We sell children's room goods online and want a rechargeable night light shaped like a robot on two tank tracks. It should also throw stars round a dark bedroom and play music.

1. It gives a soft glow for sleeping, and stars on walls and ceiling 1 to 3 m away. The stars move slowly, one turn in 45 to 70 seconds, in several colours.
2. Parents can change the star pictures without tools.
3. It plays music over Bluetooth and has four keys on the front. A child presses them with one finger while the lamp stands on a table; it must neither slide nor tip. The same child will push it along like a toy car.
4. We may sell an infrared remote later. The lamp must receive it from round the room, glowing or projecting.
5. It charges from a USB Type-C lead at 5 V and is rated 5 W. A charge lasts 3.5 hours at full light with the stars turning, and a ten-hour night at the lowest light.
6. At most 160 mm long, 130 mm wide and 220 mm high, and under 500 g.
7. Toy safety to EN 71-1: no small part comes off at a 90 N pull. We also ask that the lamp takes 100 N pressed down on its head. No finger gets trapped in anything that moves.
8. Children will lift it by the head and force the moving part round by hand. Neither may drop or break it, since both would come back to us as returns.
9. It travels singly by parcel and must survive a 1 m drop in its carton.
10. We need 100,000 a year. The maker is a plastics moulder with hand assembly benches. Its tools may have plain side slides, but no collapsing or unscrewing cores.

# The design

The brief asks for two lamps in one and a toy car underneath. The loads that matter are a child's: 90 N on anything grippable, 100 N on the head, a finger on a key, a hand forcing the moving part. The motor's own load is tiny.

**Stars from a bare point of light**

A lens projector gives sharp stars, but only in one patch. I want walls and ceiling at once, so I put small LEDs on the axis of a clear drum with a dark, pierced film and let the shadows do the work. An opal dome over the drum makes the glow; lifted off, it frees the stars.

Sharpness follows from size. The film stands 37 mm from the axis and each LED is 1.6 mm across. At 1.5 m a 12 mm star becomes 12 × 1500/37 = 490 mm wide, with an edge blurred over 1.6 × 1463/37 = 63 mm. A 45 mm drum radius would cut the blur to 52 mm, but the rim round the dome would grow from 111 to about 127 mm, close to the 130 mm limit, and the carton with it. I stay at 37. The three colours sit 3.3 mm apart, so with several lit each star has offset coloured copies. I accept that.

The LEDs stand still and the drum turns round them, so no wire crosses the joint. That rules out a motor on the axis, because the LEDs and their heat sink need that place. The gearmotor hangs under the deck with its shaft 24 mm behind the axis, and a 16-tooth pinion drives 80 teeth under a turntable, module 0.5. From 6 rpm that gives 1.2 rpm, a turn in 50 s. The rated 10 mN m becomes 0.01 × 5 × 0.8 = 0.04 N m. Turntable and loaded drum weigh about 50 g, so sliding on an 18 mm radius takes roughly 0.5 N × 0.2 × 0.018 m = 2 mN m. A ball bearing would earn nothing. The turntable runs greased on a 33.6 mm hollow post, with 0.15 mm radial play and 0.5 mm end play under a clear cap.

A forced drum would break the gearbox. Three spring pawls on the turntable therefore drive the drum through 48 flutes, and I aim for slip at 0.06 N m. That is above the 0.04 N m drive and reaches the gearbox as 0.06/5 = 12 mN m, against a stall of 30. Three square hooks keep the drum down when a parent pulls its lid off. The lid has ramped barbs and a thumb tab. A ring on the deck stands 0.5 mm outside the turntable's rim, so no finger gets under it.

**A head that lifts off but must not drop the lamp**

A bayonet dome needs two hands and a knack. I use a plain lift-off: a bead inside the rim, 100 mm across, clicks under five nubs that stand 0.3 mm beyond it. The lamp weighs 4.2 N in all, and I estimate release at 8 N. A rear key keeps the face forward.

The dome is 1.2 mm polypropylene, which bends where a brittle clear plastic would crack in a parcel, and lets the bead strip off a plain core. The antenna is soft TPU and goes through the crown from inside, so a pull bears on its 25 mm flange. Its 3.9 mm stalk sees 90/11.9 = 7.5 MPa.

**Tracks that do not run**

Real belts would trap fingers. Each track is one ABS moulding with tread bars 2 mm off the table, and two 20 mm wheels hide in it. Free wheels would roll away from a 1.6 N key press; rubber feet would hold but would not roll. So a spring presses each rear wheel against a pad of the track with 8 N. With friction of 0.2, the rim at 7.2 mm and the spring's end at 2 mm give 1.6 × (7.2 + 2)/10 = 1.5 N at the tyre, 3 N for the pair.

The tyres must grip as well. With the weight over the middle, a key press at 75 mm height puts (4.2 × 36 + 1.6 × 75)/76 = 3.6 N on the rear pair. Silicone at 0.6 holds 2.1 N of that. Tipping takes 1.6 × 0.075 = 0.12 N m against 4.2 × 0.040 = 0.168. Both margins are thin. There is also a price: pushed lightly from behind, the rear tyres carry only 2.0 N and skid. They roll once a hand rests on the lamp.

**Body and electronics**

The collar runs down between the tracks as a bowl. The 36 mm speaker lies over a grille in its floor, the 18650 cell lies low behind it, and the main board sits above. The key bosses point backward, which a tool opening vertically cannot release, so the front is a separate key panel that slides into a notch. Its four keys are one silicone pressing over 6 × 6 mm switches. The infrared receiver sits on the main board under a clear rod that looks out over the deck's rings.

The LEDs take 3 × 0.14 = 0.42 A. A folded aluminium heat sink carries their heat down the open post. The LED board plugs straight down into the main board; speaker, cell, keys and motor have keyed plugs, no two alike.

**How 100,000 a year shapes the pieces**

Volume pays for an injection tool for nearly every plastic piece. Shells are ABS, mostly 1.5 mm thick, with draft; turntable and wheels are acetal for sliding; drum, lid, cap and light guide are clear polycarbonate. Hooks, nubs and lid barbs are formed by steel standing through windows under or over them, so no tool needs a collapsing core. Films are die-cut PET and the heat sink is stamped.

Most trim is heat staked. A headlamp hangs on one 3 mm stud: 90/7.1 = 13 MPa. A wheel face has three 2.2 mm studs: 90/11.4 = 8 MPa.

Assembly goes from the bowl up: speaker, cell, keys, main board, then the deck with its motor. The motor is plugged in through a 14 mm hole that the turntable then covers. LED board and cap follow, then pods and tracks from below, and last drum, films, lid and head. Screws open everything again as far as the cell.

**Check against the brief**

- **Glow and stars:** turn time not yet shown. It is 50 s at 6 rpm, but the supply runs from 3.4 to 4.7 V: if 6 rpm holds at 3.7 V, 4.7 V gives 50 × 3.7/4.7 = 39 s, under the 45 s allowed. The controller must pulse the motor to suit the supply. Glow, star brightness and star shape at 1 to 3 m to be tested; the smallest star is 9 mm, so its blur is 1.6/9, nearly a fifth.
- **Changing pictures:** met, by the snap-on lid.
- **Music:** speaker and amplifier are provided; the Bluetooth link and the sound are to be tested.
- **Keys and pushing:** missed for a harder jab and for light pushing. At the switches' 1.6 N it holds on paper with thin margins, to be tested on polished tables. Above 4.2 × 40/75 = 2.2 N the lamp starts to tip, and a little sooner with the head off. Light pushing skids, as said. The keys must face mostly upward, so that a square press points at the table just behind the front axle; it then cannot tip the lamp and pushes it back far less. The drag must move to the front wheels, which press and push both load, with weaker springs that let light pushing roll. Slope and springs are to be worked out and tested for sliding; the key panel grows forward.
- **Remote:** the light path is there with the dome on or off, but with it off the dark film can shade about 110° of the room, from where the signal must come by reflection. To be tested; if that fails, a second receiver and rod must go on the drum's far side.
- **Power:** not yet sure, 4.9 W on paper against 5 W. With loud music, light, motor, controller and speaker would take 0.42 + 0.04 + 0.1 + 0.5 = 1.06 A, or 5.3 W, and charging at the same time would make it 5.9 W. While the lead is in, the controller therefore holds the music to 0.3 A: 0.42 + 0.04 + 0.1 + 0.3 + 0.12 = 0.98 A, or 4.9 W, but quieter. With so little to spare, the motor's and the controller's currents are to be measured; if they run higher, the charging current must drop.
- **Running time:** 3.5 h is met on paper; both times are to be tested. Light, motor and controller take 0.42 + 0.04 + 0.1 = 0.56 A. A 1.8 Ah cell would last 1.8/0.56 = 3.2 h at best, so the cell is a 2.6 Ah one of the same size. With about a tenth left unused below the 3.4 V that the loads need, it gives 2.6 × 0.9/0.56 = 4.2 h and 0.23 A over ten hours. The controller takes 0.1 A of that, so the lowest light must be set to draw at most 0.13 A. It charges longer: at 0.6 A, at least 2.6/0.6 = 4.3 h.
- **Size:** met, 145 × 114 × 198 mm over headlamps and antenna ball, against 160 × 130 × 220.
- **Mass:** about 430 g by design, met with room under 500 g; first mouldings to be weighed.
- **90 N pulls:** headlamps, wheel faces and antenna stalk hold on paper by the stresses above: ABS yields at about 40 MPa, TPU tears above 25, and a pull at a headlamp's edge about doubles its 13 MPa. Staked heads, glued trim, tyres, the moulded-on ball and a sideways pull on the antenna are to be tested.
- **100 N on the head:** the thin crown is to be tested. The wheel pins are safe: even 50 N on one rear pin, twice its share, gives 124 N mm over 2.65 mm³, 47 MPa, where plain steel bears over 200.
- **Trapped fingers:** met at the turntable by its guard; the tracks do not move, and the wheels' slots leave gaps of only about 3 mm.
- **Lifting and forcing:** 8 N and 0.06 N m are estimates, to be tested. A snatch upward at 1 g doubles the lamp's 4.2 N to about 8 N, so the nubs must catch deeper; how much is to be worked out.
- **Parcel drop:** to be tested. Packing that stops a 1 m fall in 20 mm means 50 g on average and about 100 g at the peak, or 46 N on the cell of about 47 g.

The upward keys, the drag at the front wheels and the deeper nubs are not yet in the model that follows, and hold up its release for tooling.

design.py (build123d, millimetres) builds the pieces and their assembly, and ends with product, the parts list, where each made piece names the folder of its shop programs. Its other words: bodies: what moves as one, the first standing still; joins: how the copies of a body hold; joints: a tree, each at 0 in the pose drawn; holds_by: the pair that keeps a setting, or hand, or load; flexible: thin and springy; stops: copies that meet at the end of a range; couples: gears, screws, belts and cables; followers: pushed along until they touch; rolls: how it runs on the floor; springs: their two ends; cables: drawn only; order: each copy with the way it comes from, and how far; show: about six seconds of the product at work; comes_out: pulls right out; along: threaded on before the wire is fixed; limbs: a latch, tab or flap that bends as part of its piece; yearly: how many are made in a year; spec: the ratings, loads, sizes and flows of such a product; turn: leaves its place by turning; drives: what moves each axis. Part 1 of 2:

FILE: design.py
"""Tracked robot star projector lamp. The robot looks toward -y; its left side is +x."""

import functools
from math import acos, atan2, cos, degrees, dist, pi, radians, sin, sqrt, tan

from build123d import *


# Mouldings
wall = 1.5
draft = 0.6
rib = 1
seam = 0.15
big_screw, big_length, big_pilot, big_hole, big_boss, big_well = 2.6, 8, 2.1, 2.9, 5.4, 5.8
small_screw, small_length, small_pilot, small_hole, small_boss = 2.2, 6.5, 1.8, 2.4, 4.6
board_t = 1.2

# Collar, which runs on down between the pods as a bowl
collar_r, collar_top, bowl_round = 55, 87, 30
bowl_floor = 34
flat_x, ledge_z = 38, 66  # the bowl is narrower inside the pods
tower_top, tower_d, socket_depth = 80, 8.6, 1
deck_screws = [(side * 43.5, y) for side in (1, -1) for y in (-18, 16)]
spigot_d, spigot_z = 4.4, bowl_floor - wall + 0.2

# Key panel
panel_half, panel_foot, panel_corner, panel_seam = 34.2, 67.6, 7, 0.25
key_z, key_d, key_pitch, key_proud, key_play = 75.4, 7.5, 10.6, 0.7, 0.3
key_xs = [k * key_pitch for k in (-1, 0, 1, 2)]
key_screws = [(k * key_pitch, 82.3) for k in (-0.5, 1.5)]
tab_t, tab_x, stop_top = 1.4, (31.5, 36.5), 78
usb_angle, usb_mouth_r = 25, 54.8  # the mouth is flush with the panel, so that a plug's overmould stays clear of it
usb_w, usb_h, usb_l = 8.94, 3.2, 6.8  # USB Type-C receptacle behind the panel's small window
usb_window, usb_window_x, usb_wall = (9, 3.6), -23, 0.95
pinhole_x, pinhole_d = -29.6, 1.1
nick_x, nick_z, nick_size, nick_pitch, nick_lean, nick_depth = 20.6, 83.2, (2.6, 0.8), 1.7, 20, 0.3
key_board_y = -41.5
switch_w, switch_body, switch_h, plunger_d, switch_travel = 6, 3.4, 4.3, 3.5, 0.25  # 6 x 6 tactile switch
web_t, arm_w, arm_root, key_lug, sleeve_grip = 0.8, 3, 83.5, (4, 1.2), 0.3
web_y = key_board_y - switch_h - web_t

# Pod shells: mudguard, fender skirt and inner wall
guard_centres, guard_radii, guard_taper = ((-39.8, 34.2), (30.6, 40.8)), (33.4, 40), 1.2
gap_x, flange_x, skirt_x = 11.7, 13.7, 57
skirt_front, skirt_slope = (-72, 40.3), 4.2
skirt_t = 1.65
lamp_x, lamp_z, lamp_y, stub_w, lamp_d, lamp_rise = 34.7, 50.3, -72.6, 19, 18, 2
strip_t, strip_border, strip_foot, cut_play = 0.5, 1.5, 1.1, 0.2
shelf_x, shelf_ys, shelf_rib, sleeve_d = 40.5, (-17, 19.5), (1.2, 8), 11.6
bracket_x, peg_x, peg_ys, peg_d, peg_h = 41, 43.2, (-25.5, 25.5), 4, 4
stud_d, stud_head_d, stud_head_h = 2.2, 3.8, 0.8
lamp_stud = (3, 5.2, 1.2)  # stud, head and its height, for a pull of 90 N

# Tracks
hub_centres, track_bottom = ((-40, 33), (31, 38.5)), 3.9
track_radii = [z - track_bottom for _, z in hub_centres]
track_x, track_half, track_crown, track_edge = 34, 20, 0.7, 1.3
track_lap = 3
bar_half, bar_w, bar_h = 17.3, 3.1, 1.2
bar_spaces = 6
bar_pitch = (hub_centres[1][0] - hub_centres[0][0]) / bar_spaces
bar_front, bar_rear = (22.5, 4), (19, 5)  # degrees apart, and how many, round each end
track_web = [(-80, 0), (80, 0), (80, 44), (44, 44, 6), (22, 23.5, 4), (-19, 23.5, 4), (-50, 39.5, 6), (-80, 39.5)]
pod_screw_ys = [hub_centres[0][0] + k * bar_pitch for k in (2.5, 4.5)]
pod_screws = [(side * track_x, y) for side in (1, -1) for y in pod_screw_ys]
panel_screws, post_h = [(-54, 33), (24.5, 15.5), (51, 26)], 7.5  # the rear two take the drag spring's thrust
wheel_d, wheel_w, wheel_x, wheel_ys, wheel_play = 20, 7, 39, (-36, 40), 0.3
wheel_rim_r, wheel_hub_w, wheel_ridge, tyre_w, tyre_grip = 8, 6.6, (1.6, 0.6), 5.6, 0.15
# A spring presses each rear wheel's rim on a pad of the track with 8 N. The two drag with 3 N at the tyres: a key's 1.6 N leaves the lamp standing, and a hand on it rolls it.
drag_wire, drag_d, drag_coils, drag_free, drag_fitted = 0.5, 4.6, 4, 8.8, 5.3
drag_x = wheel_x + wheel_hub_w / 2
axle_d, axle_l, axle_x, axle_boss, axle_bore, axle_play = 3, 20, 31.2, 6, 3.15, 0.3  # ISO 2338 pin, shut in between track and side panel

# Side panels and dummy wheels; heights count from the panel's face
side_x = track_x + track_half
side_top = 62
dish_radii, ring_radii, hub_radii = (25.3, 31), (21, 26.5), (8.7, 11)
dish_floor, dish_back = -3.4, -4.9
ring_w, ring_top, hub_plate, hub_top, hub_slot = 1.8, -0.5, -2.3, 0.4, (1.1, 0.3)
field_top, hatch_h, hatch_w, hatch_pitch, hatch_angle = -1.3, 0.3, 0.9, 2.1, -30
lobe_tip, lobe_root, lobe_waist, lobe_turn = (0.72, 0.23), (0.46, 0.32), 0.58, 9  # shares of the ring's radius, outward and across; degrees
lobe_border, lobe_recess = 1.5, 0.3
stud_circle = 0.58
vent_at, vent_size, vent_pitch, vent_depth = (-6, 31.8), (10.5, 2.2), 3.7, 0.7
rivet_ys, rivet_z, rivet_d = (-14.2, 6), 12.6, 3.9

# Dome, face and antenna
deck_top, rim_r = 89.5, 55.5
dome_r, dome_top, dome_round, dome_draft = 51.6, 170.3, 44, 0.8
dome_wall, dome_key = 1.2, (4, 2.5)
face_z, face_y, face_r, face_rim, face_flare, face_recess, face_t = 126.7, -55, 29.7, 1.2, 4, 0.8, 0.5
face_plate, face_post_d, face_post_circle, face_post_angles = 1.4, 3.6, 18, (30, 150, 270)
foot_d = 14.4
flange_d, flange_z, flange_circle, flange_stud = 25, 166.7, 9.8, (2.2, 4.6, 0.8)  # the antenna's flange inside the crown; stud, head and its height
stalk_d, stalk_bend, stalk_centre = 3.9, 27.3, (26.8, 164.2)
ball_d, ball_angle = 13.3, 93.5

# Deck and drive
deck_under, lip_h = deck_top - wall, 2
seat_r, seat_h, seat_t = 49.55, 4.4, 1.2
bead_bore_r, bead_top, nubs, nub_w, nub_catch, nub_angle = 50, deck_top + 1.2, 5, 6, 0.3, 15  # the dome's bead clicks over the nubs, and lets go at about 8 N
post_r, post_top, run_play, end_play = 16.8, 97.2, 0.15, 0.5
journal_r, groove_h = 18.4, 1
module, wheel_teeth, pinion_teeth, shift, backlash, pressure_angle = 0.5, 80, 16, 0.25, 0.15, 20
pinion_y = module * (wheel_teeth + pinion_teeth) / 2
pinion_z, pinion_w = 90.9, 3.8
gearbox_d, gearbox_h, can_d, can_h, shaft_offset = 28, 9, 24.4, 12.5, 7
ear_x, ear_drop, ear_t, nose_d = 17.5, 6, 1.2, 7
shaft_d, shaft_flat, shaft_l = 3, 1, 6.5
motor_y = pinion_y + shaft_offset
motor_tag_z, tag_l = 69, 1.5
motor_rpm, motor_torque, motor_stall, gear_efficiency = 6, 0.01, 0.03, 0.8
table_under, table_top, table_r, table_rim = 90.3, 91.8, 40, 2.5
teeth_foot, crown_r, crown_t = 91, 30.5, 1.5
crown_top = post_top - end_play
table_guard = (table_r + 0.5, 1.1)  # inner radius and wall of the ring that keeps fingers off the turntable
hooks, hook_r, hook_t, hook_w, hook_z, barb, hook_travel = 3, 33.8, 1, 6, 99.3, 0.6, 0.9
backstop = (2.4, 1.2)  # the rib behind each hook ends within the crown's wall, inside which the pinion runs
# Slip clutch: three pawls drive the drum by the flutes in its lip, and click over at 0.06 N m, which is 12 mN m at the gearbox.
pawl_r, pawl_t, pawl_angle, pawl_root, pawl_nose_d, pawl_catch, pawl_slot = 33.7, 1.2, 24, 8, 3, 0.65, 1.2
flutes, flute_d = 48, 3.4
led_board_r, cap_screws, cap_t, cap_dome_r, cap_r = 16.6, [(12, 0), (-12, 0)], 1.5, 9.6, 19.5
cap_screw_length, motor_way_d = 9.5, 14
sink_t, sink_half, sink_w, sink_drop, sink_ear, sink_slot = 0.8, 10.5, 19, 17, (14.8, 6.4), (14, 3.6)
receiver_r, receiver_angle, receiver_h = 45, -42, 5  # infrared receiver
guide_d, guide_top, guide_flange = 4, 97.5, (7, 1.2)

# Drum
drum_r, drum_top, drum_wall, drum_draft = 38.4, 143.5, 1.2, 1
lip_r, lip_t, lip_top, lip_lead_in = 34.25, 1.75, hook_z - 0.3, 1
bead_r, lid_skirt, lid_play = 40, 4, 0.35
lid_barb, lid_barb_w, lid_barb_angle, lid_tab = 0.3, 8, 25, (2.1, 14)
film_t, film_r = 0.25, drum_r - drum_wall - 0.05
film_lap, film_turn, film_tuck, film_flat = 12, 270, 0.65, 0.3  # its last quarter curls tighter and laps inside its first end
film_z, top_film_r = table_top + drum_wall, bead_r - lid_barb - 0.15
film_h = drum_top - film_z - 0.1
# The film's clear stars and planets are punched, not printed
star_waist, pattern_pitch = 0.45, 27.5
wall_stars = [(film_lap + along + pattern_pitch * k, z, r) for k in range(8) for along, z, r in ((6, 16, 5), (19, 28, 6), (6, 41, 4.5))]
wall_planets = [(film_lap + along + pattern_pitch * k, z, r) for k in range(8) for along, z, r in ((21, 11, 2), (21, 43, 2.5))]
top_stars = [(60 * k, 27, 6) for k in range(6)] + [(30 + 120 * k, 15, 5) for k in range(3)]
top_planets = [(0, 0, 5)] + [(30 + 60 * k, 30, 2) for k in range(6)]

# Cell, speaker and main board
cell_d, cell_l, cell_y, cell_z = 18.6, 69, 23, 52.8  # 18650 with protection board; the bay takes packs up to 70 long
bay_l, bay_play, cell_tag_x, speaker_tag_x = 70.6, 0.5, -26, 13.5
pad_size, pad_t, pad_gap = (10, 8), 3, 2  # foam, squeezed by a third
cradle_x, clamp_w, clamp_z, clamp_reach = 20, 12, 47, 14.4
clamp_screws = [(0, cell_y + side * clamp_reach) for side in (1, -1)]
speaker_d, speaker_y, speaker_seat, speaker_ear_z, speaker_ear_x, speaker_h = 36, -13, 36.8, 41.5, 21.7, 11
grille_d, grille_pitch, grille_count = 1.8, 3.6, (5, 7)
main_top = key_z - usb_h / 2
main_z = main_top - board_t
post_step = main_z - small_length
main_screws = [(-28, -33), (25, -31), (-25, 6), (25, 6)]
main_left, main_right, main_front, main_rear, tongue_x, main_tab = -32, 30, -36.5, 9.3, -16, (19.5, 17.5)
pole_pitch, wire_d = 2, 1
series = {"PH": (pole_pitch, 4.5, 6, 8), "XH": (2.5, 5.75, 7, 9.8)}  # JST: pitch, the header's width and height, height when mated
sockets = {"cell": ("PH", 3, -15, 6, 0), "motor": ("PH", 2, 24, 13, 90), "speaker": ("XH", 2, 25.5, speaker_y, 90), "keys": ("PH", 5, 16, -24, 0)}  # series, poles, x, y, turn
stack_poles, stack_pitch, stack_y, stack_pin, stack_socket_h, stack_depth = 5, 2.54, -4.5, 0.64, 8.5, 6  # pin header and socket between LED board and main board
key_board = (-14.5, 25.5, 69.5, 85.5)
key_lead_x, key_lead_z = key_pitch / 2, 83

UP = (Align.CENTER, Align.CENTER, Align.MIN)
DOWN = (Align.CENTER, Align.CENTER, Align.MAX)


def lean(height, angle=draft):
    return height * tan(radians(angle))


def polar(r, angle, centre=(0, 0)):
    return (centre[0] + r * cos(radians(angle)), centre[1] + r * sin(radians(angle)))


def outline(*corners, plane=Plane.XZ):
    """A closed sketch through corners; a third number rounds that corner."""
    points = [c[:2] for c in corners]
    if sum(a[0] * b[1] - a[1] * b[0] for a, b in zip(points, points[1:] + points[:1])) < 0:
        points.reverse()
    with BuildSketch(plane) as sketch:
        Polygon(*points, align=None)
        for u, v, radius in (c for c in corners if len(c) > 2):
            fillet(sketch.vertices().sort_by_distance((u, v, 0))[0], radius)
    return sketch.sketch


def pin(d, tip, root, angle=draft):
    """A drafted boss or core pin along z, d across at its tip."""
    plane = Plane((0, 0, tip), x_dir=(1, 0, 0), z_dir=(0, 0, root - tip))
    return Solid.make_cone(d / 2, d / 2 + lean(abs(root - tip), angle), abs(root - tip), plane)


def rod(d, start, end):
    return Solid.make_cylinder(d / 2, abs(end - start), Plane.XY.offset(min(start, end)))


def pilot(d, floor, mouth):
    """A drafted blind hole along z, d across half way down, with a lead-in at its mouth."""
    way = 1 if mouth > floor else -1
    return pin(d - lean(abs(mouth - floor)), floor, mouth) + pin(d, mouth - 0.3 * way, mouth + 0.1 * way, 40)


def fin(length, width, tip, root, angle=draft):
    """A drafted rib along z, length x width at its tip."""
    grow = 2 * lean(abs(root - tip), angle)
    return Solid.make_loft([Wire.make_rect(length, width, Plane.XY.offset(tip)), Wire.make_rect(length + grow, width + grow, Plane.XY.offset(root))], ruled=True)


def belt(centres, radii, grow, plane):
    """The outline of a belt round two wheels."""
    (a, b), (ra, rb) = centres, (r + grow for r in radii)
    slope, spread = degrees(atan2(b[1] - a[1], b[0] - a[0])), degrees(acos((ra - rb) / dist(a, b)))
    with BuildSketch(plane) as sketch:
        with BuildLine():
            front = ThreePointArc(*(polar(ra, slope + turn, a) for turn in (spread, 180, -spread)))
            rear = ThreePointArc(*(polar(rb, slope + turn, b) for turn in (-spread, 0, spread)))
            Line(front @ 1, rear @ 0)
            Line(rear @ 1, front @ 0)
        make_face()
    return sketch.sketch


def skirt_z(y):
    return skirt_front[1] + lean(y - skirt_front[0], skirt_slope)


def below_skirt(rise, plane):
    return outline((-90, -30), (90, -30), (90, skirt_z(90) + rise), (-90, skirt_z(-90) + rise), plane=plane)


def star_corners(r, centre=(0, 0)):
    return [(*polar(r * (star_waist if k % 2 else 1), 90 + 36 * k, centre), 0.4) for k in range(10)]


def gear(teeth, profile_shift, phase, z):
    """Involute spur teeth; the first stands phase pitches from +x."""
    angle, pitch_r = radians(pressure_angle), module * teeth / 2
    base, tip, root = pitch_r * cos(angle), pitch_r + module * (1 + profile_shift), pitch_r - module * (1.25 - profile_shift)
    thickness = module * (pi / 2 + 2 * profile_shift * tan(angle)) - backlash / 2

    def flank(r, k, side):
        roll = acos(min(base / r, 1))
        return polar(r, 360 * (k + phase) / teeth + side * degrees(thickness / (2 * pitch_r) + tan(angle) - angle - tan(roll) + roll))

    with BuildSketch(Plane.XY.offset(z)) as sketch:
        with BuildLine():
            for k in range(teeth):
                for side in (-1, 1):
                    ThreePointArc(*(flank(r, k, side) for r in (root, (root + tip) / 2, tip)))
                Line(flank(tip, k, -1), flank(tip, k, 1))
                Line(flank(root, k, 1), flank(root, k + 1, -1))
        make_face()
    return sketch.sketch


def stud(root, grip_end, staked, d=stud_d, head_d=stud_head_d, head_h=stud_head_h):
    """A stud along -z: headed over behind grip_end, or as moulded with the same volume."""
    if staked:
        return rod(d, root, grip_end) + rod(head_d, grip_end, grip_end - head_h)
    return rod(d, root, grip_end - head_h * (head_d / d) ** 2)


def facing_front(x, y, z):
    """A place whose z axis points to the robot's front."""
    return Location((x, y, z), (90, 0, 0))


# Collar and key panel


def collar_radius(z):
    return collar_r - lean(collar_top - z)


def bowl(inset, floor=None):
    floor = bowl_floor + inset if floor is None else floor
    top = collar_top + 10 * bool(inset)
    with BuildPart() as part:
        revolve(outline((0, floor), (collar_radius(floor) - inset, floor, bowl_round - inset), (collar_radius(top) - inset, top), (0, top)), Axis.Z)
    return part.part


@functools.cache
def collar_body(inset):
    with BuildPart() as part:
        add(bowl(inset))
        for side in (1, -1):
            x, z = flat_x - inset, ledge_z + inset
            extrude(outline((side * (x - lean(z)), 0), (side * x, z), (side * 70, z), (side * 70, 0)), amount=70, both=True, mode=Mode.SUBTRACT)
    return part.part


def collar_core(inset):
    """The collar's cone, so far inside its outer face."""
    return pin(2 * (collar_radius(bowl_floor) - inset), bowl_floor, collar_top + 10)


def panel_prism(inset, top):
    half, foot = panel_half - inset, panel_foot + inset
    flare, corner = lean(top - foot), panel_corner - inset
    with BuildPart() as part:
        extrude(outline((-half, foot, corner), (half, foot, corner), (half + flare, top), (-half - flare, top), plane=Plane.XZ.offset(20)), amount=80)
    return part.part


def collar_wells():
    """What the outer half of the mould cores out from below."""
    wells = [Pos(x, y) * pin(big_well, tower_top - wall, ledge_z - 1) for x, y in deck_screws]
    wells += [Pos(x, y) * pin(big_well, post_step - wall, bowl_floor) for x, y in main_screws]
    wells += [Pos(side * peg_x, y) * rod(peg_d + 0.3, ledge_z - 1, ledge_z + wall) for side in (1, -1) for y in peg_ys]
    return wells + [Pos(x, y) * pilot(big_pilot, bowl_floor + big_length - wall, spigot_z) for x, y in pod_screws]


def make_collar():
    floor = bowl_floor + wall
    with BuildPart() as fittings:
        with Locations(*deck_screws):
            add(pin(tower_d, tower_top + socket_depth, ledge_z))
        with Locations(*main_screws):
            add([pin(small_boss + 0.2, main_z, post_step), pin(big_well + 2.2, post_step, bowl_floor)])
        with Locations(*pod_screws):
            add(pin(big_boss, bowl_floor + big_length, bowl_floor))
        with Locations(*((x * 0.86, y) for x, y in pod_screws)):
            add(fin(5.5, rib, bowl_floor + big_length - 1.5, bowl_floor))
        with Locations(*clamp_screws):
            add(pin(big_boss, clamp_z, bowl_floor))
        # Speaker pocket with its seat and two bosses
        r = speaker_d / 2 + 0.2
        with Locations((0, speaker_y)):
            add(pin(2 * (r + rib), speaker_ear_z - 1, bowl_floor))
            add(pin(2 * r, speaker_seat, speaker_ear_z), mode=Mode.SUBTRACT)
            add(pin(2 * (r - wall), bowl_floor, speaker_ear_z), mode=Mode.SUBTRACT)
        with Locations((speaker_ear_x, speaker_y), (-speaker_ear_x, speaker_y)):
            add(pin(small_boss + 1.4, speaker_ear_z, bowl_floor))
        # Cradle and end stops of the cell
        with Locations((cradle_x, cell_y), (-cradle_x, cell_y)):
            add(fin(rib, cell_d + 4.5, cell_z - 3, bowl_floor))
        add(Location((0, cell_y, cell_z + bay_play), (0, 90, 0)) * rod(cell_d + 2 * bay_play, -cradle_x - 2, cradle_x + 2), mode=Mode.SUBTRACT)
        with Locations(*((side * (bay_l / 2 + 2), cell_y) for side in (1, -1))):
            add(fin(4, rib, cell_z + 2, bowl_floor))
        # Stops behind the ends of the key panel
        with BuildPart() as stops:
            with Locations(*((side * sum(tab_x) / 2, -45) for side in (1, -1))):
                add(fin(tab_x[1] - tab_x[0], 30, stop_top, bowl_floor))
            add(collar_core(wall + tab_t), mode=Mode.SUBTRACT)
        add(collar_body(wall / 2), mode=Mode.INTERSECT)
    with BuildPart() as pads:
        with Locations(*pod_screws):
            add(pin(big_boss + 0.6, bowl_floor, bowl_floor + 6))
            add(pin(spigot_d, spigot_z, bowl_floor))
        add(collar_body(wall / 2), mode=Mode.SUBTRACT)
    with BuildPart() as notch:
        add(panel_prism(0, collar_top + 20))
        add(pin(2 * (collar_radius(panel_foot) - wall - 0.1 - lean(30)), panel_foot + 30, bowl_floor), mode=Mode.SUBTRACT)
    with BuildPart() as collar:
        add(collar_body(0))
        add(collar_body(wall), mode=Mode.SUBTRACT)
        add([fittings.part, pads.part])
        add([notch.part, *collar_wells()], mode=Mode.SUBTRACT)
        with Locations(*deck_screws):
            add([pin(big_boss + 0.2, tower_top, tower_top + 2, 8), rod(big_hole, tower_top - 2, tower_top + 1)], mode=Mode.SUBTRACT)
        with Locations(*main_screws):
            add(pilot(small_pilot, post_step, main_z), mode=Mode.SUBTRACT)
        for (x, y), depth in zip(clamp_screws, (big_length - 0.6, clamp_z - floor)):
            add(Pos(x, y) * pilot(big_pilot, clamp_z - depth, clamp_z), mode=Mode.SUBTRACT)
        with Locations((speaker_ear_x, speaker_y), (-speaker_ear_x, speaker_y)):
            add(pilot(small_pilot, floor - 0.2, speaker_ear_z), mode=Mode.SUBTRACT)
        with Locations((0, speaker_y)), GridLocations(grille_pitch, grille_pitch, *grille_count):
            add(rod(grille_d, bowl_floor - 1, floor + 0.5), mode=Mode.SUBTRACT)
    return collar.part


def make_key_panel():
    with BuildPart() as tabs:
        with BuildSketch(Plane.XZ.offset(20)):
            with Locations(*((side * (sum(tab_x) / 2 - 1), stop_top + 3.6) for side in (1, -1))):
                Rectangle(tab_x[1] - tab_x[0] + 2, 6)
            with Locations((0, panel_foot)):
                Rectangle(4 * key_pitch, 4.4)
        extrude(amount=50)
        add(collar_core(wall / 2), mode=Mode.INTERSECT)
        add(collar_core(wall + tab_t), mode=Mode.SUBTRACT)
        add(collar_core(0) - collar_core(wall + 0.1) - panel_prism(panel_seam, collar_top), mode=Mode.SUBTRACT)
    with BuildPart() as bosses:
        with Locations(*(facing_front(x, key_board_y, z) for x, z in key_screws)):
            add(pin(small_boss, 0, 15))
            add(fin(small_boss + 2.4, rib, switch_h + web_t, 15))
        add(collar_core(wall / 2), mode=Mode.INTERSECT)
    with BuildPart() as relief:
        with Locations(facing_front(usb_window_x - 0.7, -40, key_z - 1)):
            Box(usb_window[0] + 6.4, usb_window[1] + 3, 20, align=UP)
        add(collar_core(usb_wall), mode=Mode.INTERSECT)
    with BuildPart() as nicks:
        with BuildSketch(Plane.XZ.offset(42)):
            with Locations((nick_x, nick_z), (-nick_x, nick_z)), GridLocations(nick_pitch, 0, 3, 1):
                Rectangle(*nick_size, rotation=90 - nick_lean)
        extrude(amount=20)
        add(collar_core(nick_depth), mode=Mode.SUBTRACT)
    with BuildPart() as panel:
        add(panel_prism(panel_seam, collar_top - seam))
        add(collar_core(0), mode=Mode.INTERSECT)
        add(collar_core(wall), mode=Mode.SUBTRACT)
        add([tabs.part, bosses.part])
        add([relief.part, nicks.part], mode=Mode.SUBTRACT)
        with BuildSketch(Plane.XZ.offset(42)):
            with Locations(*((x, key_z) for x in key_xs)):
                Circle(key_d / 2 + key_play)
            with Locations((usb_window_x, key_z)):
                RectangleRounded(*usb_window, 1)
            with Locations((pinhole_x, key_z)):
                Circle(pinhole_d / 2)
        extrude(amount=20, mode=Mode.SUBTRACT)
        for x, z in key_screws:
            depth = sqrt((collar_radius(z) - wall) ** 2 - x**2) + key_board_y - 0.2
            add(facing_front(x, key_board_y, z) * pilot(small_pilot, depth, 0), mode=Mode.SUBTRACT)
    return panel.part


def make_keypad():
    with BuildPart() as keys:
        with Locations(*(facing_front(x, web_y, key_z) for x in key_xs)):
            add(rod(key_d, -web_t, 15))
        add(rod(2 * (collar_radius(key_z) + key_proud), panel_foot, collar_top), mode=Mode.INTERSECT)
        fillet([e for f in keys.faces() if f.center().Y < -50 and f.normal_at().Y < -0.8 for e in f.edges()], 0.5)
    with BuildPart() as lugs:  # they keep the keys from tipping out of the panel
        with Locations(*((x, web_y + web_t, key_z - key_d / 2) for x in key_xs)):
            Box(key_lug[0], 10, 2 * key_lug[1], align=(Align.CENTER, Align.MAX, Align.CENTER))
        add(collar_core(wall + 0.25), mode=Mode.INTERSECT)
    with BuildPart() as keypad:
        with BuildSketch(Plane.XZ.offset(-web_y)):
            with Locations(((key_xs[0] + key_xs[-1]) / 2, arm_root + 1)):
                RectangleRounded(3 * key_pitch + arm_w + 2, 2, 0.5)
            with Locations(*((x, (key_z + arm_root + 1) / 2) for x in key_xs)):
                Rectangle(arm_w, arm_root + 1 - key_z)
        extrude(amount=-web_t)
        add([keys.part, lugs.part])
        with Locations(*(facing_front(x, key_board_y, z) for x, z in key_screws)):
            add(rod(small_boss + 1.6, 0, switch_h + web_t))
            add(pin(small_boss - sleeve_grip, 0, switch_h + web_t), mode=Mode.SUBTRACT)
    return keypad.part


# Pods


def drafted_x(x, z, way):
    """A face that stands at x at the skirt's front corner, and leans outward (1) or inward (-1) as it rises."""
    return x + way * lean(z - skirt_front[1])


def between(x0, way0, x1, way1):
    with BuildPart() as part:
        extrude(outline(*((drafted_x(x, z, way), z) for x, way, z in ((x0, way0, -30), (x1, way1, -30), (x1, way1, 110), (x0, way0, 110)))), amount=100, both=True)
    return part.part


@functools.cache
def guard_body(inset, start=gap_x - 2):
    fall = guard_taper / (skirt_x - gap_x)
    with BuildPart() as part:
        loft([belt(guard_centres, guard_radii, -inset - fall * (x - gap_x), Plane.YZ.offset(x)) for x in (start, skirt_x + 2)], ruled=True)
    return part.part


def stub_body(inset):
    """The headlamp's stub: round on top, with straight cheeks down to the mudguard's edge."""
    r, foot = stub_w / 2 - inset, skirt_front[1] - 4
    with BuildPart() as part:
        with BuildSketch(Plane.XZ.offset(-lamp_y + 1)):
            with BuildLine():
                top = ThreePointArc(*(polar(r, angle, (lamp_x, lamp_z)) for angle in (2, 90, 178)))
                Polyline(top @ 1, (lamp_x - r - lean(lamp_z - foot, 2), foot), (lamp_x + r + lean(lamp_z - foot, 2), foot), top @ 0)
            make_face()
        extrude(amount=-22)
        split(bisect_by=lamp_plane().offset(-inset), keep=Keep.BOTTOM)
    return part.part


def lamp_plane():
    return Plane((lamp_x, lamp_y, lamp_z), x_dir=(1, 0, 0), z_dir=(0, -1, lean(1)))


def strip_plane():
    """The floor of the recess in the fender skirt."""
    return Plane((drafted_x(skirt_x, 0, -1) - strip_t, 0, 0), x_dir=(0, 1, 0), z_dir=(1, 0, lean(1)))


def strip_outline(grow, plane):
    with BuildSketch(plane) as sketch:
        add(belt(guard_centres, guard_radii, grow - guard_taper - strip_border, Plane.XY))
        add(below_skirt(strip_foot - grow, Plane.XY), mode=Mode.SUBTRACT)
        fillet(sketch.vertices().sort_by(Axis.Y)[:2], 0.5 + grow)
    return sketch.sketch


def shelf_outline(z):
    return outline((gap_x + 1, shelf_ys[0]), (shelf_x, shelf_ys[0], 4), (shelf_x, shelf_ys[1], 4), (gap_x + 1, shelf_ys[1]), plane=Plane.XY.offset(z))


def pod_room():
    """The hollow under a mudguard, open below the skirt."""
    with BuildPart() as room:
        add([guard_body(wall), stub_body(wall)])
        add(between(flange_x, 1, skirt_x - skirt_t, -1), mode=Mode.INTERSECT)
        with BuildPart() as below:
            extrude(below_skirt(0, Plane.YZ), amount=100)
            add(between(flange_x, 1, 90, 0), mode=Mode.INTERSECT)
    return room.part


def pod_bracket():
    """A second shelf, hung from the mudguard, whose pegs enter the collar's ledge."""
    top = ledge_z - seam
    with BuildPart() as bracket:
        add(pin(2 * (collar_radius(top - wall) + seam + 1.2), top - wall, collar_top))
        with Locations((collar_r, 0)):  # fills the narrow wedge between the shelf's wall and the skirt
            add(fin(6, 34, top - wall, collar_top))
        add(guard_body(wall / 2), mode=Mode.INTERSECT)
        add(between(bracket_x, 0, skirt_x - 1, -1), mode=Mode.INTERSECT)
        with Locations(*((x, y) for x, y in deck_screws if x > 0)):
            add(rod(big_well + 0.6, top - 2, top + 1), mode=Mode.SUBTRACT)
    return bracket.part


def make_left_pod():
    under = bowl_floor - wall
    foot = under - shelf_rib[1]
    with BuildPart() as pod:
        add([guard_body(0), stub_body(0)])
        add(between(gap_x, -1, skirt_x, -1), mode=Mode.INTERSECT)
        add(pod_room(), mode=Mode.SUBTRACT)
        # Shelf that is screwed under the bowl, with a sleeve for each of the track's towers and a box of ribs to the inner wall
        extrude(shelf_outline(under), amount=wall)
        with Locations(*(((gap_x + 1 + track_x) / 2, y + side * (sleeve_d - shelf_rib[0] - 1) / 2) for y in pod_screw_ys for side in (1, -1))):
            add(fin(track_x - gap_x - 1, shelf_rib[0], foot, under))
        with Locations((track_x, sum(pod_screw_ys) / 2)):
            add(fin(shelf_rib[0], pod_screw_ys[1] - pod_screw_ys[0], foot, under))
        with Locations(*((track_x, y) for y in pod_screw_ys)):
            add(pin(sleeve_d, foot, under))
            add([pin(tower_d + 0.25, under, foot - 1), pin(tower_d + 0.3, foot + 0.5, foot - 0.1, 30), rod(spigot_d + 0.2, under - 1, bowl_floor + 1)], mode=Mode.SUBTRACT)
        add(pod_bracket())
        add(bowl(-seam, bowl_floor) - (pod_bracket() & rod(2 * skirt_x + 2, 0, ledge_z - seam)), mode=Mode.SUBTRACT)
        with Locations(*((peg_x, y, ledge_z - seam) for y in peg_ys)):
            add(Solid.revolve(outline((0, 0), (peg_d / 2, 0), (peg_d / 2 - 0.04, peg_h - 0.8), (peg_d / 2 - 0.6, peg_h), (0, peg_h)).face(), 360, Axis.Z))
        extrude(strip_outline(cut_play, strip_plane()), amount=2, dir=(1, 0, 0), mode=Mode.SUBTRACT)
        add(facing_front(lamp_x, lamp_y, lamp_z) * rod(lamp_stud[0] + 0.2, -wall - 1, 1), mode=Mode.SUBTRACT)
    return pod.part


def make_right_pod():
    with BuildPart() as pod:
        mirror(make_left_pod(), about=Plane.YZ)
    return pod.part


def make_fender_strip():
    with BuildPart() as strip:
        extrude(strip_outline(0, Plane.XY), amount=strip_t)
    return strip.part


def make_headlamp(staked=True):
    r, edge = lamp_d / 2, 0.7
    with BuildPart() as lamp:
        with BuildSketch(Plane.XZ):
            with BuildLine():
                Polyline((0, lamp_rise), (0, 0), (r, 0), (r - 0.05, edge))
                TangentArc((0, lamp_rise), (r - 0.05, edge), tangent=(1, 0))
            make_face()
        revolve(axis=Axis.Z)
        add(stud(0, -wall, staked, *lamp_stud))
    return lamp.part


def track_body(edge, middle, reach=0):
    """A belt whose halves taper from its middle: so far outside the track's outline at its edges and in the middle."""
    with BuildPart() as part:
        stations = [(-track_half - reach, edge), (0, middle), (track_half + reach, edge)]
        loft([belt(hub_centres, track_radii, grow, Plane.XY.offset(z)) for z, grow in stations], ruled=True)
    return part.part


def tread_bar():
    """One bar, standing on y = 0 toward -y; like the track it tapers both ways from z = 0."""
    ridge, r, swell = track_crown + bar_h, bar_w / 2 + 0.3, 0.3
    with BuildPart() as bar:
        with BuildSketch(Plane.XZ.offset(-0.6)):
            with BuildLine():
                end = TangentArc((r, bar_half - r), (-r, bar_half - r), tangent=(-swell, bar_half - r))
                Polyline(end @ 1, (-r - swell, 0), (r + swell, 0), end @ 0)
            make_face()
        extrude(amount=ridge + 1, dir=(0, -1, 0))
        split(bisect_by=Plane((0, -ridge, 0), z_dir=(0, track_half, -track_crown)))
        fillet([e for e in bar.faces().sort_by(Axis.Y)[0].edges() if e.center().Z > 1], 0.7)
        mirror(about=Plane.XY)
    return bar.part


def track_wells():
    """What the slide cores out from below: screw wells, ways for a driver to the deck's screws, and wheel slots."""
    upright, under = Rot(-90, 0, 0), bowl_floor - wall
    wells = [Pos(y, 0) * upright * (pin(big_well, under - wall, -30) + rod(big_hole, under - 2, under)) for y in pod_screw_ys]
    wells += [Pos(y, 0, x - track_x) * upright * pin(big_well, track_bottom + 3, -30) for x, y in deck_screws if x > 0]
    hollow = track_body(-track_edge - 0.8, -track_edge - 0.8)
    return wells + [Pos(y, 0, wheel_x - track_x) * upright * fin(wheel_d + 1, wheel_w + 0.4, 0.7 * wheel_d, -30, 1) - hollow for y in wheel_ys]


def post_well():
    return pin(big_well, post_h - wall, -wall)


def axle_seats():
    """Where the track and the side panel end beside each wheel: the front one runs free, the rear one lies between its pad and its spring."""
    return [(y, wheel_x - wheel_w / 2, drag_x + room) for y, room in zip(wheel_ys, (wheel_play, drag_fitted))]


def axle_holes():
    return [Pos(y, wheel_d / 2) * pilot(axle_bore, axle_x - axle_play - track_x, inner - track_x) for y, inner, _ in axle_seats()]


def make_left_track():
    """Drawn lying: x along the robot, y up, z outward."""
    under, (front, rear) = bowl_floor - wall, hub_centres
    bars = [Pos(front[0] + k * bar_pitch, track_bottom) for k in range(bar_spaces + 1)]
    for centre, r, way, (step, count) in zip(hub_centres, track_radii, (-1, 1), (bar_front, bar_rear)):
        bars += [Pos(*centre) * Rot(0, 0, way * step * k) * Pos(0, -r) for k in range(1, count + 1)]
    with BuildPart() as fittings:
        extrude(outline(*track_web, plane=Plane.XY), amount=wall / 2, both=True)
        for (y, inner, _), d in zip(axle_seats(), (axle_boss, 2 * wheel_rim_r + 0.6)):
            add(Pos(y, wheel_d / 2) * pin(d, inner - track_x, 0))
        with Locations(*(Pos(y, 0) * Rot(-90, 0, 0) for y in pod_screw_ys)):
            add(pin(tower_d, under, 0))
        add(track_body(-track_edge / 2, -track_edge / 2), mode=Mode.INTERSECT)
    with BuildPart() as track:
        add(track_body(0, track_crown))
        with Locations(*bars):
            add(tread_bar())
        add(track_body(-track_edge, -track_edge - 0.25), mode=Mode.SUBTRACT)
        add(fittings.part)
        # The ends stop a little way under the mudguard
        cut = Plane((0, skirt_z(0) + track_lap, 0), x_dir=(0, 0, -1), z_dir=(1, lean(1, skirt_slope), 0))
        extrude(outline((-30, -lean(30, 1)), (0, 0), (30, -lean(30, 1)), (30, 50), (-30, 50), plane=cut), amount=100, both=True, mode=Mode.SUBTRACT)
        add(track_wells(), mode=Mode.SUBTRACT)
        with Locations(*panel_screws):
            add(pin(tower_d, post_h + socket_depth, 0))
            add([post_well(), rod(big_hole, 0, post_h + 1), pin(big_boss + 0.2, post_h, post_h + 2, 8)], mode=Mode.SUBTRACT)
        with Locations(*((y, wheel_d / 2) for y in wheel_ys)):
            add(pin(axle_boss, axle_x - axle_play - track_x - wall, 0))
        add(axle_holes(), mode=Mode.SUBTRACT)
    return track.part


def make_right_track():
    with BuildPart() as track:
        mirror(make_left_track(), about=Plane.XY)
    return track.part


def ridged(r, half):
    """One side of the wheel's rim, from its edge up to the ridge that keeps the tyre on."""
    width, height = wheel_ridge
    return [(r - lean(half, 1), half), (r, width / 2), (r + height - 0.02, width / 2 - 0.2)]


def both_sides(side, middle):
    return outline(*side, *middle, *((p[0], -p[1], *p[2:]) for p in reversed(side)))


def make_wheel():
    """The rim stands proud of the hub, and is the face that drags."""
    r, half, hub_r, hub_half = wheel_rim_r, wheel_w / 2, axle_boss / 2, wheel_hub_w / 2
    edge, *ridge = ridged(r, half)
    side = [(axle_d / 2 + 0.1, hub_half - 0.3), (axle_d / 2 + 0.4, hub_half), (hub_r, hub_half), (hub_r + 0.1, wall / 2), (r - wall - 0.1, wall / 2), (r - wall, half), (*edge, 0.3), *ridge]
    with BuildPart() as wheel:
        revolve(both_sides(side, [(r + wheel_ridge[1], 0)]), Axis.Z)
    return wheel.part


def make_tyre():
    """Stretched over the wheel's ridge."""
    r, half = wheel_d / 2, tyre_w / 2
    with BuildPart() as tyre:
        revolve(both_sides([*reversed(ridged(wheel_rim_r - tyre_grip, half)), (r, half, 0.8)], []), Axis.Z)
    return tyre.part


def make_drag_spring():
    with BuildPart() as spring:
        Cylinder(drag_d / 2, drag_fitted, align=UP)
        Cylinder(drag_d / 2 - drag_wire, drag_fitted, align=UP, mode=Mode.SUBTRACT)
    return spring.part


def side_recesses():
    """Wheel dishes, vent slots and rivet rings in the side panel's face."""
    with BuildPart() as recesses:
        for centre, outer, inner in zip(hub_centres, dish_radii, ring_radii):
            with BuildPart(mode=Mode.PRIVATE) as dish:
                with BuildSketch(Plane.XZ):
                    with BuildLine():
                        tyre = ThreePointArc((outer - 0.4, -0.7), (outer - 1.8, -0.2), (inner + 0.15, -1.1))
                        Polyline(tyre @ 1, (inner + 0.1, dish_floor), (0, dish_floor), (0, 1), (outer + 0.2, 1), (outer - 0.1, -0.7), tyre @ 0)
                    make_face()
                revolve(axis=Axis.Z)
            add(Pos(*centre) * dish.part)
        with BuildSketch(Plane.XY.offset(-vent_depth)):
            with Locations(vent_at), GridLocations(0, vent_pitch, 1, 3):
                SlotOverall(*vent_size, rotation=skirt_slope)
        extrude(amount=vent_depth + 1)
        with Locations(*((y, rivet_z) for y in rivet_ys)):
            add(rod(rivet_d, -0.5, 1))
    return recesses.part


def stud_places(end):
    return [polar(stud_circle * ring_radii[end], angle) for angle in (30, 150, 270)]


def make_left_side_panel():
    """Drawn lying like the track, with its face at z = 0."""
    with BuildPart() as panel:
        extrude(belt(hub_centres, track_radii, -track_edge - seam, Plane.XY), amount=-wall, taper=1)
        for centre, outer, inner in zip(hub_centres, dish_radii, ring_radii):
            back = outline((0, dish_back), (inner + 1.5, dish_back, 0.8), (inner + 1.6, -2.8), (outer + 1, -2.1), (outer + 1.3, -1), (0, -1))
            add(Pos(*centre) * Solid.revolve(back.face(), 360, Axis.Z))
        with Locations(*panel_screws):
            add(pin(big_boss, post_h - track_half, dish_back))
            add(pilot(big_pilot, dish_back + 0.4, post_h - track_half), mode=Mode.SUBTRACT)
        for y, _, outer in axle_seats():
            with Locations((y, wheel_d / 2)):
                add(pin(axle_boss, outer - side_x, -wall / 2))
                add(pilot(axle_bore, axle_x + axle_l + axle_play - side_x, outer - side_x), mode=Mode.SUBTRACT)
        add(side_recesses(), mode=Mode.SUBTRACT)
        with Locations(*((y, rivet_z) for y in rivet_ys)):
            add(Solid.revolve(outline((0, -0.6), (rivet_d / 2 - 0.35, -0.6), (rivet_d / 2 - 0.45, 0, 0.45), (0, 0)).face(), 360, Axis.Z))
        for end, centre in enumerate(hub_centres):
            with Locations(centre), Locations(*stud_places(end)):
                add(rod(stud_d + 0.2, dish_back - 1, 0), mode=Mode.SUBTRACT)
        split(bisect_by=Plane((0, side_top, 0), z_dir=(0, 1, -lean(1, 1))), keep=Keep.BOTTOM)
    return panel.part


def make_right_side_panel():
    with BuildPart() as panel:
        mirror(make_left_side_panel(), about=Plane.XY)
    return panel.part


def hub(end):
    """Hub cap and rim on one disc, which lies behind the wheel face and so cannot be pulled off."""
    r, cap = ring_radii[end], hub_radii[end]
    with BuildPart() as part:
        revolve(outline((0, hub_top), (cap - 0.05, hub_top, 0.5), (cap, hub_plate), (r - ring_w, hub_plate), (r - ring_w + 0.1, ring_top, 0.4), (r - 0.1, ring_top, 0.4), (r, dish_floor), (cap - 1.3, dish_floor), (cap - 1.4, hub_top - 1.4), (0, hub_top - 1.4)), Axis.Z)
        with BuildSketch(Plane.XY.offset(hub_top)):
            SlotOverall(*(share * cap for share in hub_slot), rotation=90)
        extrude(amount=-0.3, mode=Mode.SUBTRACT)
        with Locations(*stud_places(end)):
            add(rod(stud_d + 0.2, dish_floor - 1, 0), mode=Mode.SUBTRACT)
    return part.part


def wheel_face(end, staked):
    r, field_r = ring_radii[end], ring_radii[end] - ring_w - seam
    corners = []
    for angle in (30 + lobe_turn + 120 * k for k in range(3)):
        for (out, half), way, radius in ((lobe_root, -90, 3), (lobe_tip, -90, 2), (lobe_tip, 90, 2), (lobe_root, 90, 3)):
            corners.append((*polar(half * r, angle + way, polar(out * r, angle)), radius))
        corners.append((*polar(lobe_waist * r, angle + 60), lobe_waist * r / 2))
    with BuildPart() as part:
        add(rod(2 * field_r, hub_plate, field_top))
        with BuildSketch(Plane.XY.offset(field_top).rotated((0, 0, hatch_angle))):
            with GridLocations(0, hatch_pitch, 1, 2 * int(field_r / hatch_pitch)):
                Rectangle(2 * r, hatch_w)
            Circle(field_r - 0.3, mode=Mode.INTERSECT)
        extrude(amount=hatch_h)
        with BuildPart() as lobes:
            extrude(outline(*corners, plane=Plane.XY.offset(hub_plate)), amount=-hub_plate)
            fillet(lobes.edges().group_by(Axis.Z)[-1], 0.7)
        with BuildSketch():
            add(outline(*corners, plane=Plane.XY))
            offset(amount=-lobe_border)
        extrude(amount=-lobe_recess, mode=Mode.SUBTRACT)
        add(rod(2 * (hub_radii[end] + seam), hub_plate, 1), mode=Mode.SUBTRACT)
        with Locations(*stud_places(end)):
            add(stud(hub_plate, dish_back, staked))
    return part.part


def make_front_hub():
    return hub(0)


def make_rear_hub():
    return hub(1)


def make_front_wheel_face(staked=True):
    return wheel_face(0, staked)


def make_rear_wheel_face(staked=True):
    return wheel_face(1, staked)


# Head


@functools.cache
def dome_body(inset):
    foot, top = deck_top - 5 * bool(inset), dome_top - inset
    radius = lambda z: dome_r - inset - lean(z - deck_top, dome_draft)
    with BuildPart() as part:
        revolve(outline((0, foot), (radius(foot), foot), (radius(top), top, dome_round - inset), (0, top)), Axis.Z)
    return part.part


def foot(grow=0, rise=0):
    """The antenna's foot, which fills the hole in the crown from inside."""
    return pin(foot_d + 2 * grow, dome_top + rise, flange_z, 3)


def flange_places():
    return [polar(flange_circle, 45 + 90 * k) for k in range(4)]


def flange_holes():
    return [Pos(*at) * rod(flange_stud[0] + 0.2, flange_z, dome_top - dome_wall) for at in flange_places()]


def bead_ramp():
    """The top of the bead inside the dome's rim, from its crest out to the wall."""
    out = dome_r - dome_wall - bead_bore_r
    return [(bead_bore_r, bead_top), (bead_bore_r + out, bead_top + out / tan(radians(nub_angle)))]


def dome_holes():
    return [bezel_place() * Pos(*polar(face_post_circle, angle)) * rod(stud_d + 0.2, -15, 20) for angle in face_post_angles]


def dome_notch():
    """The notch at the rear that keeps the face forward."""
    return Pos(0, dome_r) * fin(dome_key[0] + 0.3, 8, deck_top + dome_key[1] + 0.2, deck_top - 1, 3)


def make_dome(staked=True):
    """Four studs inside the crown are headed over behind the antenna's flange."""
    bore = dome_r - dome_wall
    with BuildPart() as dome:
        add(dome_body(0))
        add([dome_body(dome_wall), *dome_holes(), foot(0.1, 0.5)], mode=Mode.SUBTRACT)
        revolve(outline((bore + 0.3, deck_top), (bore, deck_top), (bead_bore_r, bead_top - 0.4), *bead_ramp(), (bore + 0.3, bead_ramp()[1][1])), Axis.Z)
        with Locations(*flange_places()):
            add(stud(dome_top - dome_wall / 2, flange_z, staked, *flange_stud))
        add(dome_notch(), mode=Mode.SUBTRACT)
    return dome.part


def bezel_place():
    return facing_front(0, face_y, face_z)


def bezel_body(inset, front):
    return pin(2 * (face_r - inset + lean(-front, face_flare)), front, -25, face_flare)


def dome_behind_bezel(inset):
    return bezel_place().inverse() * dome_body(inset)


def make_bezel(staked=True):
    """Drawn face up. Three posts stand on the dome; their studs pass through it and are headed over inside."""
    places, under = [polar(face_post_circle, angle) for angle in face_post_angles], -face_recess - face_plate
    with BuildPart() as heads:
        with Locations(*places):
            add(rod(stud_head_d, -20, 0))
        add(dome_behind_bezel(dome_wall), mode=Mode.INTERSECT)
        add(dome_behind_bezel(dome_wall + stud_head_h), mode=Mode.SUBTRACT)
    with BuildPart() as studs:
        with Locations(*places):
            add(rod(stud_d, -20, under))
        add(dome_behind_bezel(dome_wall + stud_head_h * (1 if staked else (stud_head_d / stud_d) ** 2)), mode=Mode.SUBTRACT)
    with BuildPart() as bezel:
        add(bezel_body(0, 0))
        fillet(bezel.edges().group_by(Axis.Z)[-1], 0.5)
        add([bezel_body(wall, under), pin(2 * (face_r - face_rim), -face_recess, 1, 2)], mode=Mode.SUBTRACT)
        with Locations(*places):
            add(pin(face_post_d, -12, under))
        add(dome_behind_bezel(-0.02), mode=Mode.SUBTRACT)
        add([studs.part, heads.part] if staked else studs.part)
    return bezel.part


def make_face_disc():
    with BuildPart() as disc:
        Cylinder(face_r - face_rim - cut_play, face_t, align=UP)
    return disc.part


def stalk():
    """The antenna's stalk, which leans back and ends in a knob inside the ball."""
    start = 180 - degrees(atan2(dome_top - dome_wall / 3 - stalk_centre[1], stalk_centre[0]))
    with BuildPart() as part:
        with BuildLine(Plane.YZ) as path:
            CenterArc(stalk_centre, stalk_bend, start + 0.6, ball_angle - start - 0.6)
        with BuildSketch(Plane(path.line @ 0, z_dir=path.line % 0)):
            Circle(stalk_d / 2)
        sweep(path=path.line)
        with Locations(Location(ball_centre(), (0, 90, 0))):
            Sphere(stalk_d / 2 + 1)
    return part.part


def ball_centre():
    return (0, *polar(stalk_bend, ball_angle, stalk_centre))

def make_antenna():
    """It goes through the crown from inside, ball first, so that a pull bears on its flange."""
    with BuildPart() as antenna:
        add(pin(flange_d, dome_top, flange_z, 3))
        add(dome_body(dome_wall), mode=Mode.INTERSECT)
        revolve(outline((0, dome_top - 1), (foot_d / 2, dome_top - 1), (foot_d / 2, dome_top), (0, dome_top + lean(foot_d / 2, 1))), Axis.Z)
        add([foot(), stalk()])
        add(flange_holes(), mode=Mode.SUBTRACT)
    return antenna.part


def make_ball():
    with BuildPart() as ball:
        with Locations(Location(ball_centre(), (0, 90, 0))):
            Sphere(ball_d / 2)
        add(stalk(), mode=Mode.SUBTRACT)
    return ball.part


# Deck, turntable and drum


def nub_ramp():
    """The underside of a nub, which lies just over the dome's bead."""
    return [(r, bead_top + 0.15 + (r - bead_bore_r) / tan(radians(nub_angle))) for r in (bead_bore_r - 0.15, bead_bore_r + nub_catch)]


def nub_sector():
    return Pos(seat_r) * fin(10, nub_w, deck_top + seat_h + 1, deck_under - 1)


def nub_window():
    """The steel that forms a nub from below."""
    (_, root_z), (tip, tip_z) = nub_ramp()
    with BuildPart() as part:
        revolve(outline((seat_r, deck_under - 1), (seat_r + 1.2, deck_under - 1), (seat_r + 1.15, tip_z), *reversed(nub_ramp()), (seat_r + 0.05, root_z - 0.3)), Axis.Z)
        add(nub_sector(), mode=Mode.INTERSECT)
    return part.part


def make_deck():
    lip = collar_radius(collar_top - lip_h) - wall - seam
    seat_top, groove, (tip, tip_z) = deck_top + seat_h, journal_r + 0.3, nub_ramp()[1]
    guard_r, guard_t = table_guard
    with BuildPart() as nub:
        revolve(outline((seat_r - 0.8, deck_top), (tip, deck_top), (tip, tip_z + 0.3), (seat_r - 0.8, seat_top)), Axis.Z)
        add(nub_sector(), mode=Mode.INTERSECT)
    with BuildPart() as deck:
        revolve(outline((0, deck_top), (rim_r - 0.05, deck_top, 0.8), (rim_r, collar_top), (lip + 0.05, collar_top), (lip, collar_top - lip_h + 0.4), (lip - 0.4, collar_top - lip_h), (lip - 1.3, collar_top - lip_h), (lip - 1.4, deck_under), (0, deck_under)), Axis.Z)
        # Seat of the dome, with five nubs and a key at the rear
        revolve(outline((seat_r, deck_top), (seat_r - 0.07, seat_top, 0.5), (seat_r - seat_t + 0.07, seat_top), (seat_r - seat_t, deck_top)), Axis.Z)
        with PolarLocations(0, nubs, 30):
            add(nub.part)
            add(nub_window(), mode=Mode.SUBTRACT)
        with Locations((0, dome_r - 1.6)):
            add(fin(dome_key[0], 2.8, deck_top + dome_key[1], deck_top, 3))
        # Post and groove that the turntable runs in, and the guard round its rim
        revolve(outline((post_r + lean(post_top - deck_top), deck_top), (post_r, post_top - 0.3), (post_r - 0.3, post_top), (post_r - 1.4, post_top), (post_r - 1.5, deck_top)), Axis.Z)
        revolve(outline((groove, deck_top), (groove + 0.1, deck_top + groove_h), (groove + 1, deck_top + groove_h), (groove + 1.1, deck_top)), Axis.Z)
        revolve(outline((guard_r, deck_top), (guard_r + 0.07, table_top + table_rim, 0.4), (guard_r + guard_t - 0.07, table_top + table_rim, 0.4), (guard_r + guard_t, deck_top)), Axis.Z)
        with Locations(*cap_screws):
            add(pin(small_boss, post_top - sink_t, deck_top))
        with Locations(*((x * 1.22, y) for x, y in cap_screws)):
            add(fin(2.4, rib, post_top - sink_t - 1, deck_top))
        with Locations(*cap_screws):
            add(pilot(small_pilot, deck_top, post_top - sink_t), mode=Mode.SUBTRACT)
        with Locations(*deck_screws):
            add(pin(big_boss, tower_top, deck_under))
            add(pilot(big_pilot, deck_under + 0.3, tower_top), mode=Mode.SUBTRACT)
        with Locations((ear_x, motor_y), (-ear_x, motor_y)):
            add(pin(small_boss, deck_under - ear_drop, deck_under))
            add(pilot(small_pilot, deck_under + 0.3, deck_under - ear_drop), mode=Mode.SUBTRACT)
        # The post is open to the body for the heat sink, and a finger reaches the motor's socket until the turntable covers the way
        with BuildSketch(Plane.XY.offset(deck_under)):
            Circle(post_r - 1.8)
            with Locations(*((x * 1.2, y) for x, y in cap_screws)):
                SlotOverall(11, small_boss + 1.6, mode=Mode.SUBTRACT)
            with Locations(sockets["motor"][2:4]):
                Circle(motor_way_d / 2)
            with Locations((0, pinion_y)):
                Circle(nose_d / 2 + 0.075)
            with Locations(polar(receiver_r, receiver_angle)):
                Circle(guide_d / 2 + 0.1)
        extrude(amount=wall, mode=Mode.SUBTRACT)
    return deck.part


def make_light_guide():
    """Closes the deck over the infrared receiver. The cone in its top turns what comes from the room, over seat and guard, down the rod."""
    r, (flange, flange_t), end = guide_d / 2, guide_flange, main_top + receiver_h + 0.8
    top_r, under = r - lean(guide_top - deck_under), deck_under - flange_t
    with BuildPart() as guide:
        revolve(outline((0, end), (r - lean(under - end), end), (r, under), (flange / 2, under), (flange / 2 - 0.05, deck_under), (r, deck_under), (top_r, guide_top, 0.2), (top_r - 0.4, guide_top), (0, guide_top - top_r + 0.4)), Axis.Z)
    return guide.part


def make_heat_sink():
    """Lies on thermal paste under the LED board, whose underside is z = 0; two fins hang down the post into the body."""
    channel = lambda inset: outline((inset - sink_half, -sink_drop), (sink_half - inset, -sink_drop), (sink_half - inset, -inset, 2 * sink_t - inset), (inset - sink_half, -inset, 2 * sink_t - inset), plane=Plane.YZ)
    with BuildPart() as sink:
        extrude(channel(0), amount=sink_ear[0], both=True)
        extrude(channel(sink_t), amount=sink_ear[0], both=True, mode=Mode.SUBTRACT)
        with BuildSketch():
            Rectangle(sink_w, 4 * sink_half)
            Rectangle(2 * sink_ear[0], sink_ear[1])
            fillet(vertices().sort_by_distance((0, 0, 0))[:4], 1)
        extrude(amount=-sink_drop, mode=Mode.INTERSECT)
        fillet(sink.edges().filter_by(Axis.Y).group_by(Axis.Z)[0], 1)
        with BuildSketch():
            with Locations(*cap_screws):
                Circle(small_hole / 2)
            with Locations((0, stack_y)):
                RectangleRounded(*sink_slot, 0.5)
        extrude(amount=-sink_t, mode=Mode.SUBTRACT)
    return sink.part


def hook_ledge():
    """The barb's square underside: the drum can turn under it, and stays on when the lid is pulled off."""
    return [(hook_r + lean(hook_z - table_top), hook_z), (lip_r + barb, hook_z)]


def hook_window():
    """The steel that forms a hook's barb from below."""
    with BuildPart() as part:
        extrude(outline((hook_r - lean(3), table_top - 3), (lip_r + 1.3, table_top - 3), (lip_r + 1.2, hook_z), hook_ledge()[0]), amount=hook_w, both=True)
        add(fin(100, hook_w, hook_z + 2.5, table_under - 2), mode=Mode.INTERSECT)
    return part.part


def sector(inner, outer, start, end, z):
    """A curved strip between two radii and two angles."""
    with BuildSketch(Plane.XY.offset(z)) as sketch:
        Circle(outer)
        Circle(inner, mode=Mode.SUBTRACT)
        add(outline((0, 0), polar(2 * outer, start), polar(2 * outer, end), plane=Plane.XY), mode=Mode.INTERSECT)
    return sketch.sketch


def pawl():
    """A spring arm round the axis, with its nose on +x; it is fast to the turntable beyond pawl_angle."""
    top, tip = table_top + table_rim, lip_r + pawl_catch
    with BuildPart() as part:
        with Locations((tip - pawl_nose_d / 2, 0)):
            add(pin(pawl_nose_d, top, table_under))
        add(rod(2 * pawl_r - pawl_t, table_under, top), mode=Mode.SUBTRACT)
        revolve(outline((tip - 0.8, top + 0.3), (tip + 0.3, top - 1.2), (tip + 0.3, top + 0.3)), Axis.Z, mode=Mode.SUBTRACT)
        section = outline((pawl_r - pawl_t, table_under), (pawl_r, table_under), (pawl_r - 0.05, top), (pawl_r - pawl_t + 0.05, top))
        revolve(Rot(0, 0, -4) * section, Axis.Z, 4 + pawl_angle + pawl_root)
    return part.part


def make_turntable():
    bore, roof, seat = post_r + run_play, crown_top - crown_t, drum_r + 0.2
    with BuildPart() as hook:
        extrude(outline((hook_r - hook_t, table_top), (hook_r, table_top), *hook_ledge(), (lip_r + barb - 0.02, hook_z + 0.6), (hook_r, hook_z + 2.3), (hook_r - hook_t + 0.12, hook_z + 2.3)), amount=hook_w, both=True)
        add(fin(100, hook_w, hook_z + 2.5, table_under - 2), mode=Mode.INTERSECT)
    with BuildPart() as table:
        revolve(outline((bore, crown_top), (crown_r, crown_top, 1.2), (crown_r + 0.1, table_top), (seat, table_top), (seat + 0.05, table_top + table_rim - 0.4), (seat + 0.4, table_top + table_rim), (table_r - 0.1, table_top + table_rim), (table_r, table_under),
                        (crown_r - 1.3, table_under), (crown_r - 1.4, roof), (journal_r + 0.1, roof), (journal_r, deck_top), (bore + 0.4, deck_top), (bore + lean(crown_top - deck_top), deck_top + 0.3)), Axis.Z)
        with BuildPart() as teeth:
            extrude(gear(wheel_teeth, -shift, 0.5, teeth_foot), amount=roof - teeth_foot)
            add(rod(2 * journal_r - 1, teeth_foot, roof), mode=Mode.SUBTRACT)
        with PolarLocations(hook_r - hook_t - hook_travel - backstop[0] / 2, hooks):  # backstops of the hooks
            add(fin(*backstop, hook_z + 1.5, table_top - 0.5))
        with PolarLocations(0, hooks):
            add(hook.part)
            add(hook_window(), mode=Mode.SUBTRACT)
        with BuildSketch(Plane.XY.offset(table_under)):
            with PolarLocations(0, hooks, 60):
                add(sector(pawl_r - pawl_t - pawl_slot, lip_r + pawl_catch + 1, -6, pawl_angle, 0))
        extrude(amount=table_top - table_under, mode=Mode.SUBTRACT)
        with PolarLocations(0, hooks, 60):
            add(pawl())
    return table.part


def flatted(d, z):
    with BuildSketch(Plane.XY.offset(z)) as sketch:
        Circle(d / 2)
        with Locations((shaft_flat + (d - shaft_d) / 2, 0)):
            Rectangle(d, d, align=(Align.MIN, Align.CENTER), mode=Mode.SUBTRACT)
    return sketch.sketch


def make_pinion():
    with BuildPart() as pinion:
        extrude(gear(pinion_teeth, shift, 0, 0), amount=pinion_w)
        extrude(flatted(shaft_d - 0.06, 0), amount=pinion_w, mode=Mode.SUBTRACT)
        chamfer(pinion.faces().sort_by(Axis.Z)[0].inner_wires()[0].edges(), 0.3)
    return pinion.part


def make_centre_cap():
    """A clear cover that shuts in the LED board, whose top is z = 0, clamps it and keeps the turntable on its post."""
    with BuildPart() as cap:
        Sphere(cap_dome_r, arc_size1=0, align=None)
        revolve(outline((0, 0), (led_board_r + 0.1, 0), (led_board_r + 0.2, -board_t), (cap_r, -board_t), (cap_r - 0.1, cap_t, 1), (0, cap_t)), Axis.Z)
        with Locations((0, 0, -0.2)):
            Sphere(cap_dome_r - 1, mode=Mode.SUBTRACT)
        with Locations(*cap_screws):
            add(rod(small_hole, 0, cap_t), mode=Mode.SUBTRACT)
    return cap.part


def drum_radius(z):
    return drum_r + lean(z - table_top, drum_draft)


def lip_chamfer():
    """The lead-in under the drum's lip, which presses hooks and pawls inward."""
    return pin(2 * lip_r - 1, table_top + lip_lead_in + 0.4, table_top - 1, 45)


def make_drum():
    bead = drum_top - drum_wall
    with BuildPart() as drum:
        revolve(outline((lip_r - lean(lip_top - table_top), table_top), (drum_r, table_top, 0.5), (drum_radius(bead), bead - 0.4), (bead_r, bead), (bead_r - 0.02, drum_top, 0.4), (drum_radius(drum_top) - drum_wall, drum_top), (drum_radius(film_z) - drum_wall, film_z),
                        (lip_r + lip_t + 0.07, film_z), (lip_r + lip_t, lip_top), (lip_r, lip_top)), Axis.Z)
        add(lip_chamfer(), mode=Mode.SUBTRACT)
        with PolarLocations(lip_r + pawl_catch + 0.05 - flute_d / 2, flutes):
            add(pin(flute_d, table_top, lip_top + 1), mode=Mode.SUBTRACT)
    return drum.part


def lid_ramp():
    """The top of a barb, a gentle ramp under the edge of the drum's bead."""
    z = drum_top - drum_wall - 0.1
    return [(bead_r + out, z + out / tan(radians(lid_barb_angle))) for out in (lid_play + 0.1, -lid_barb)]
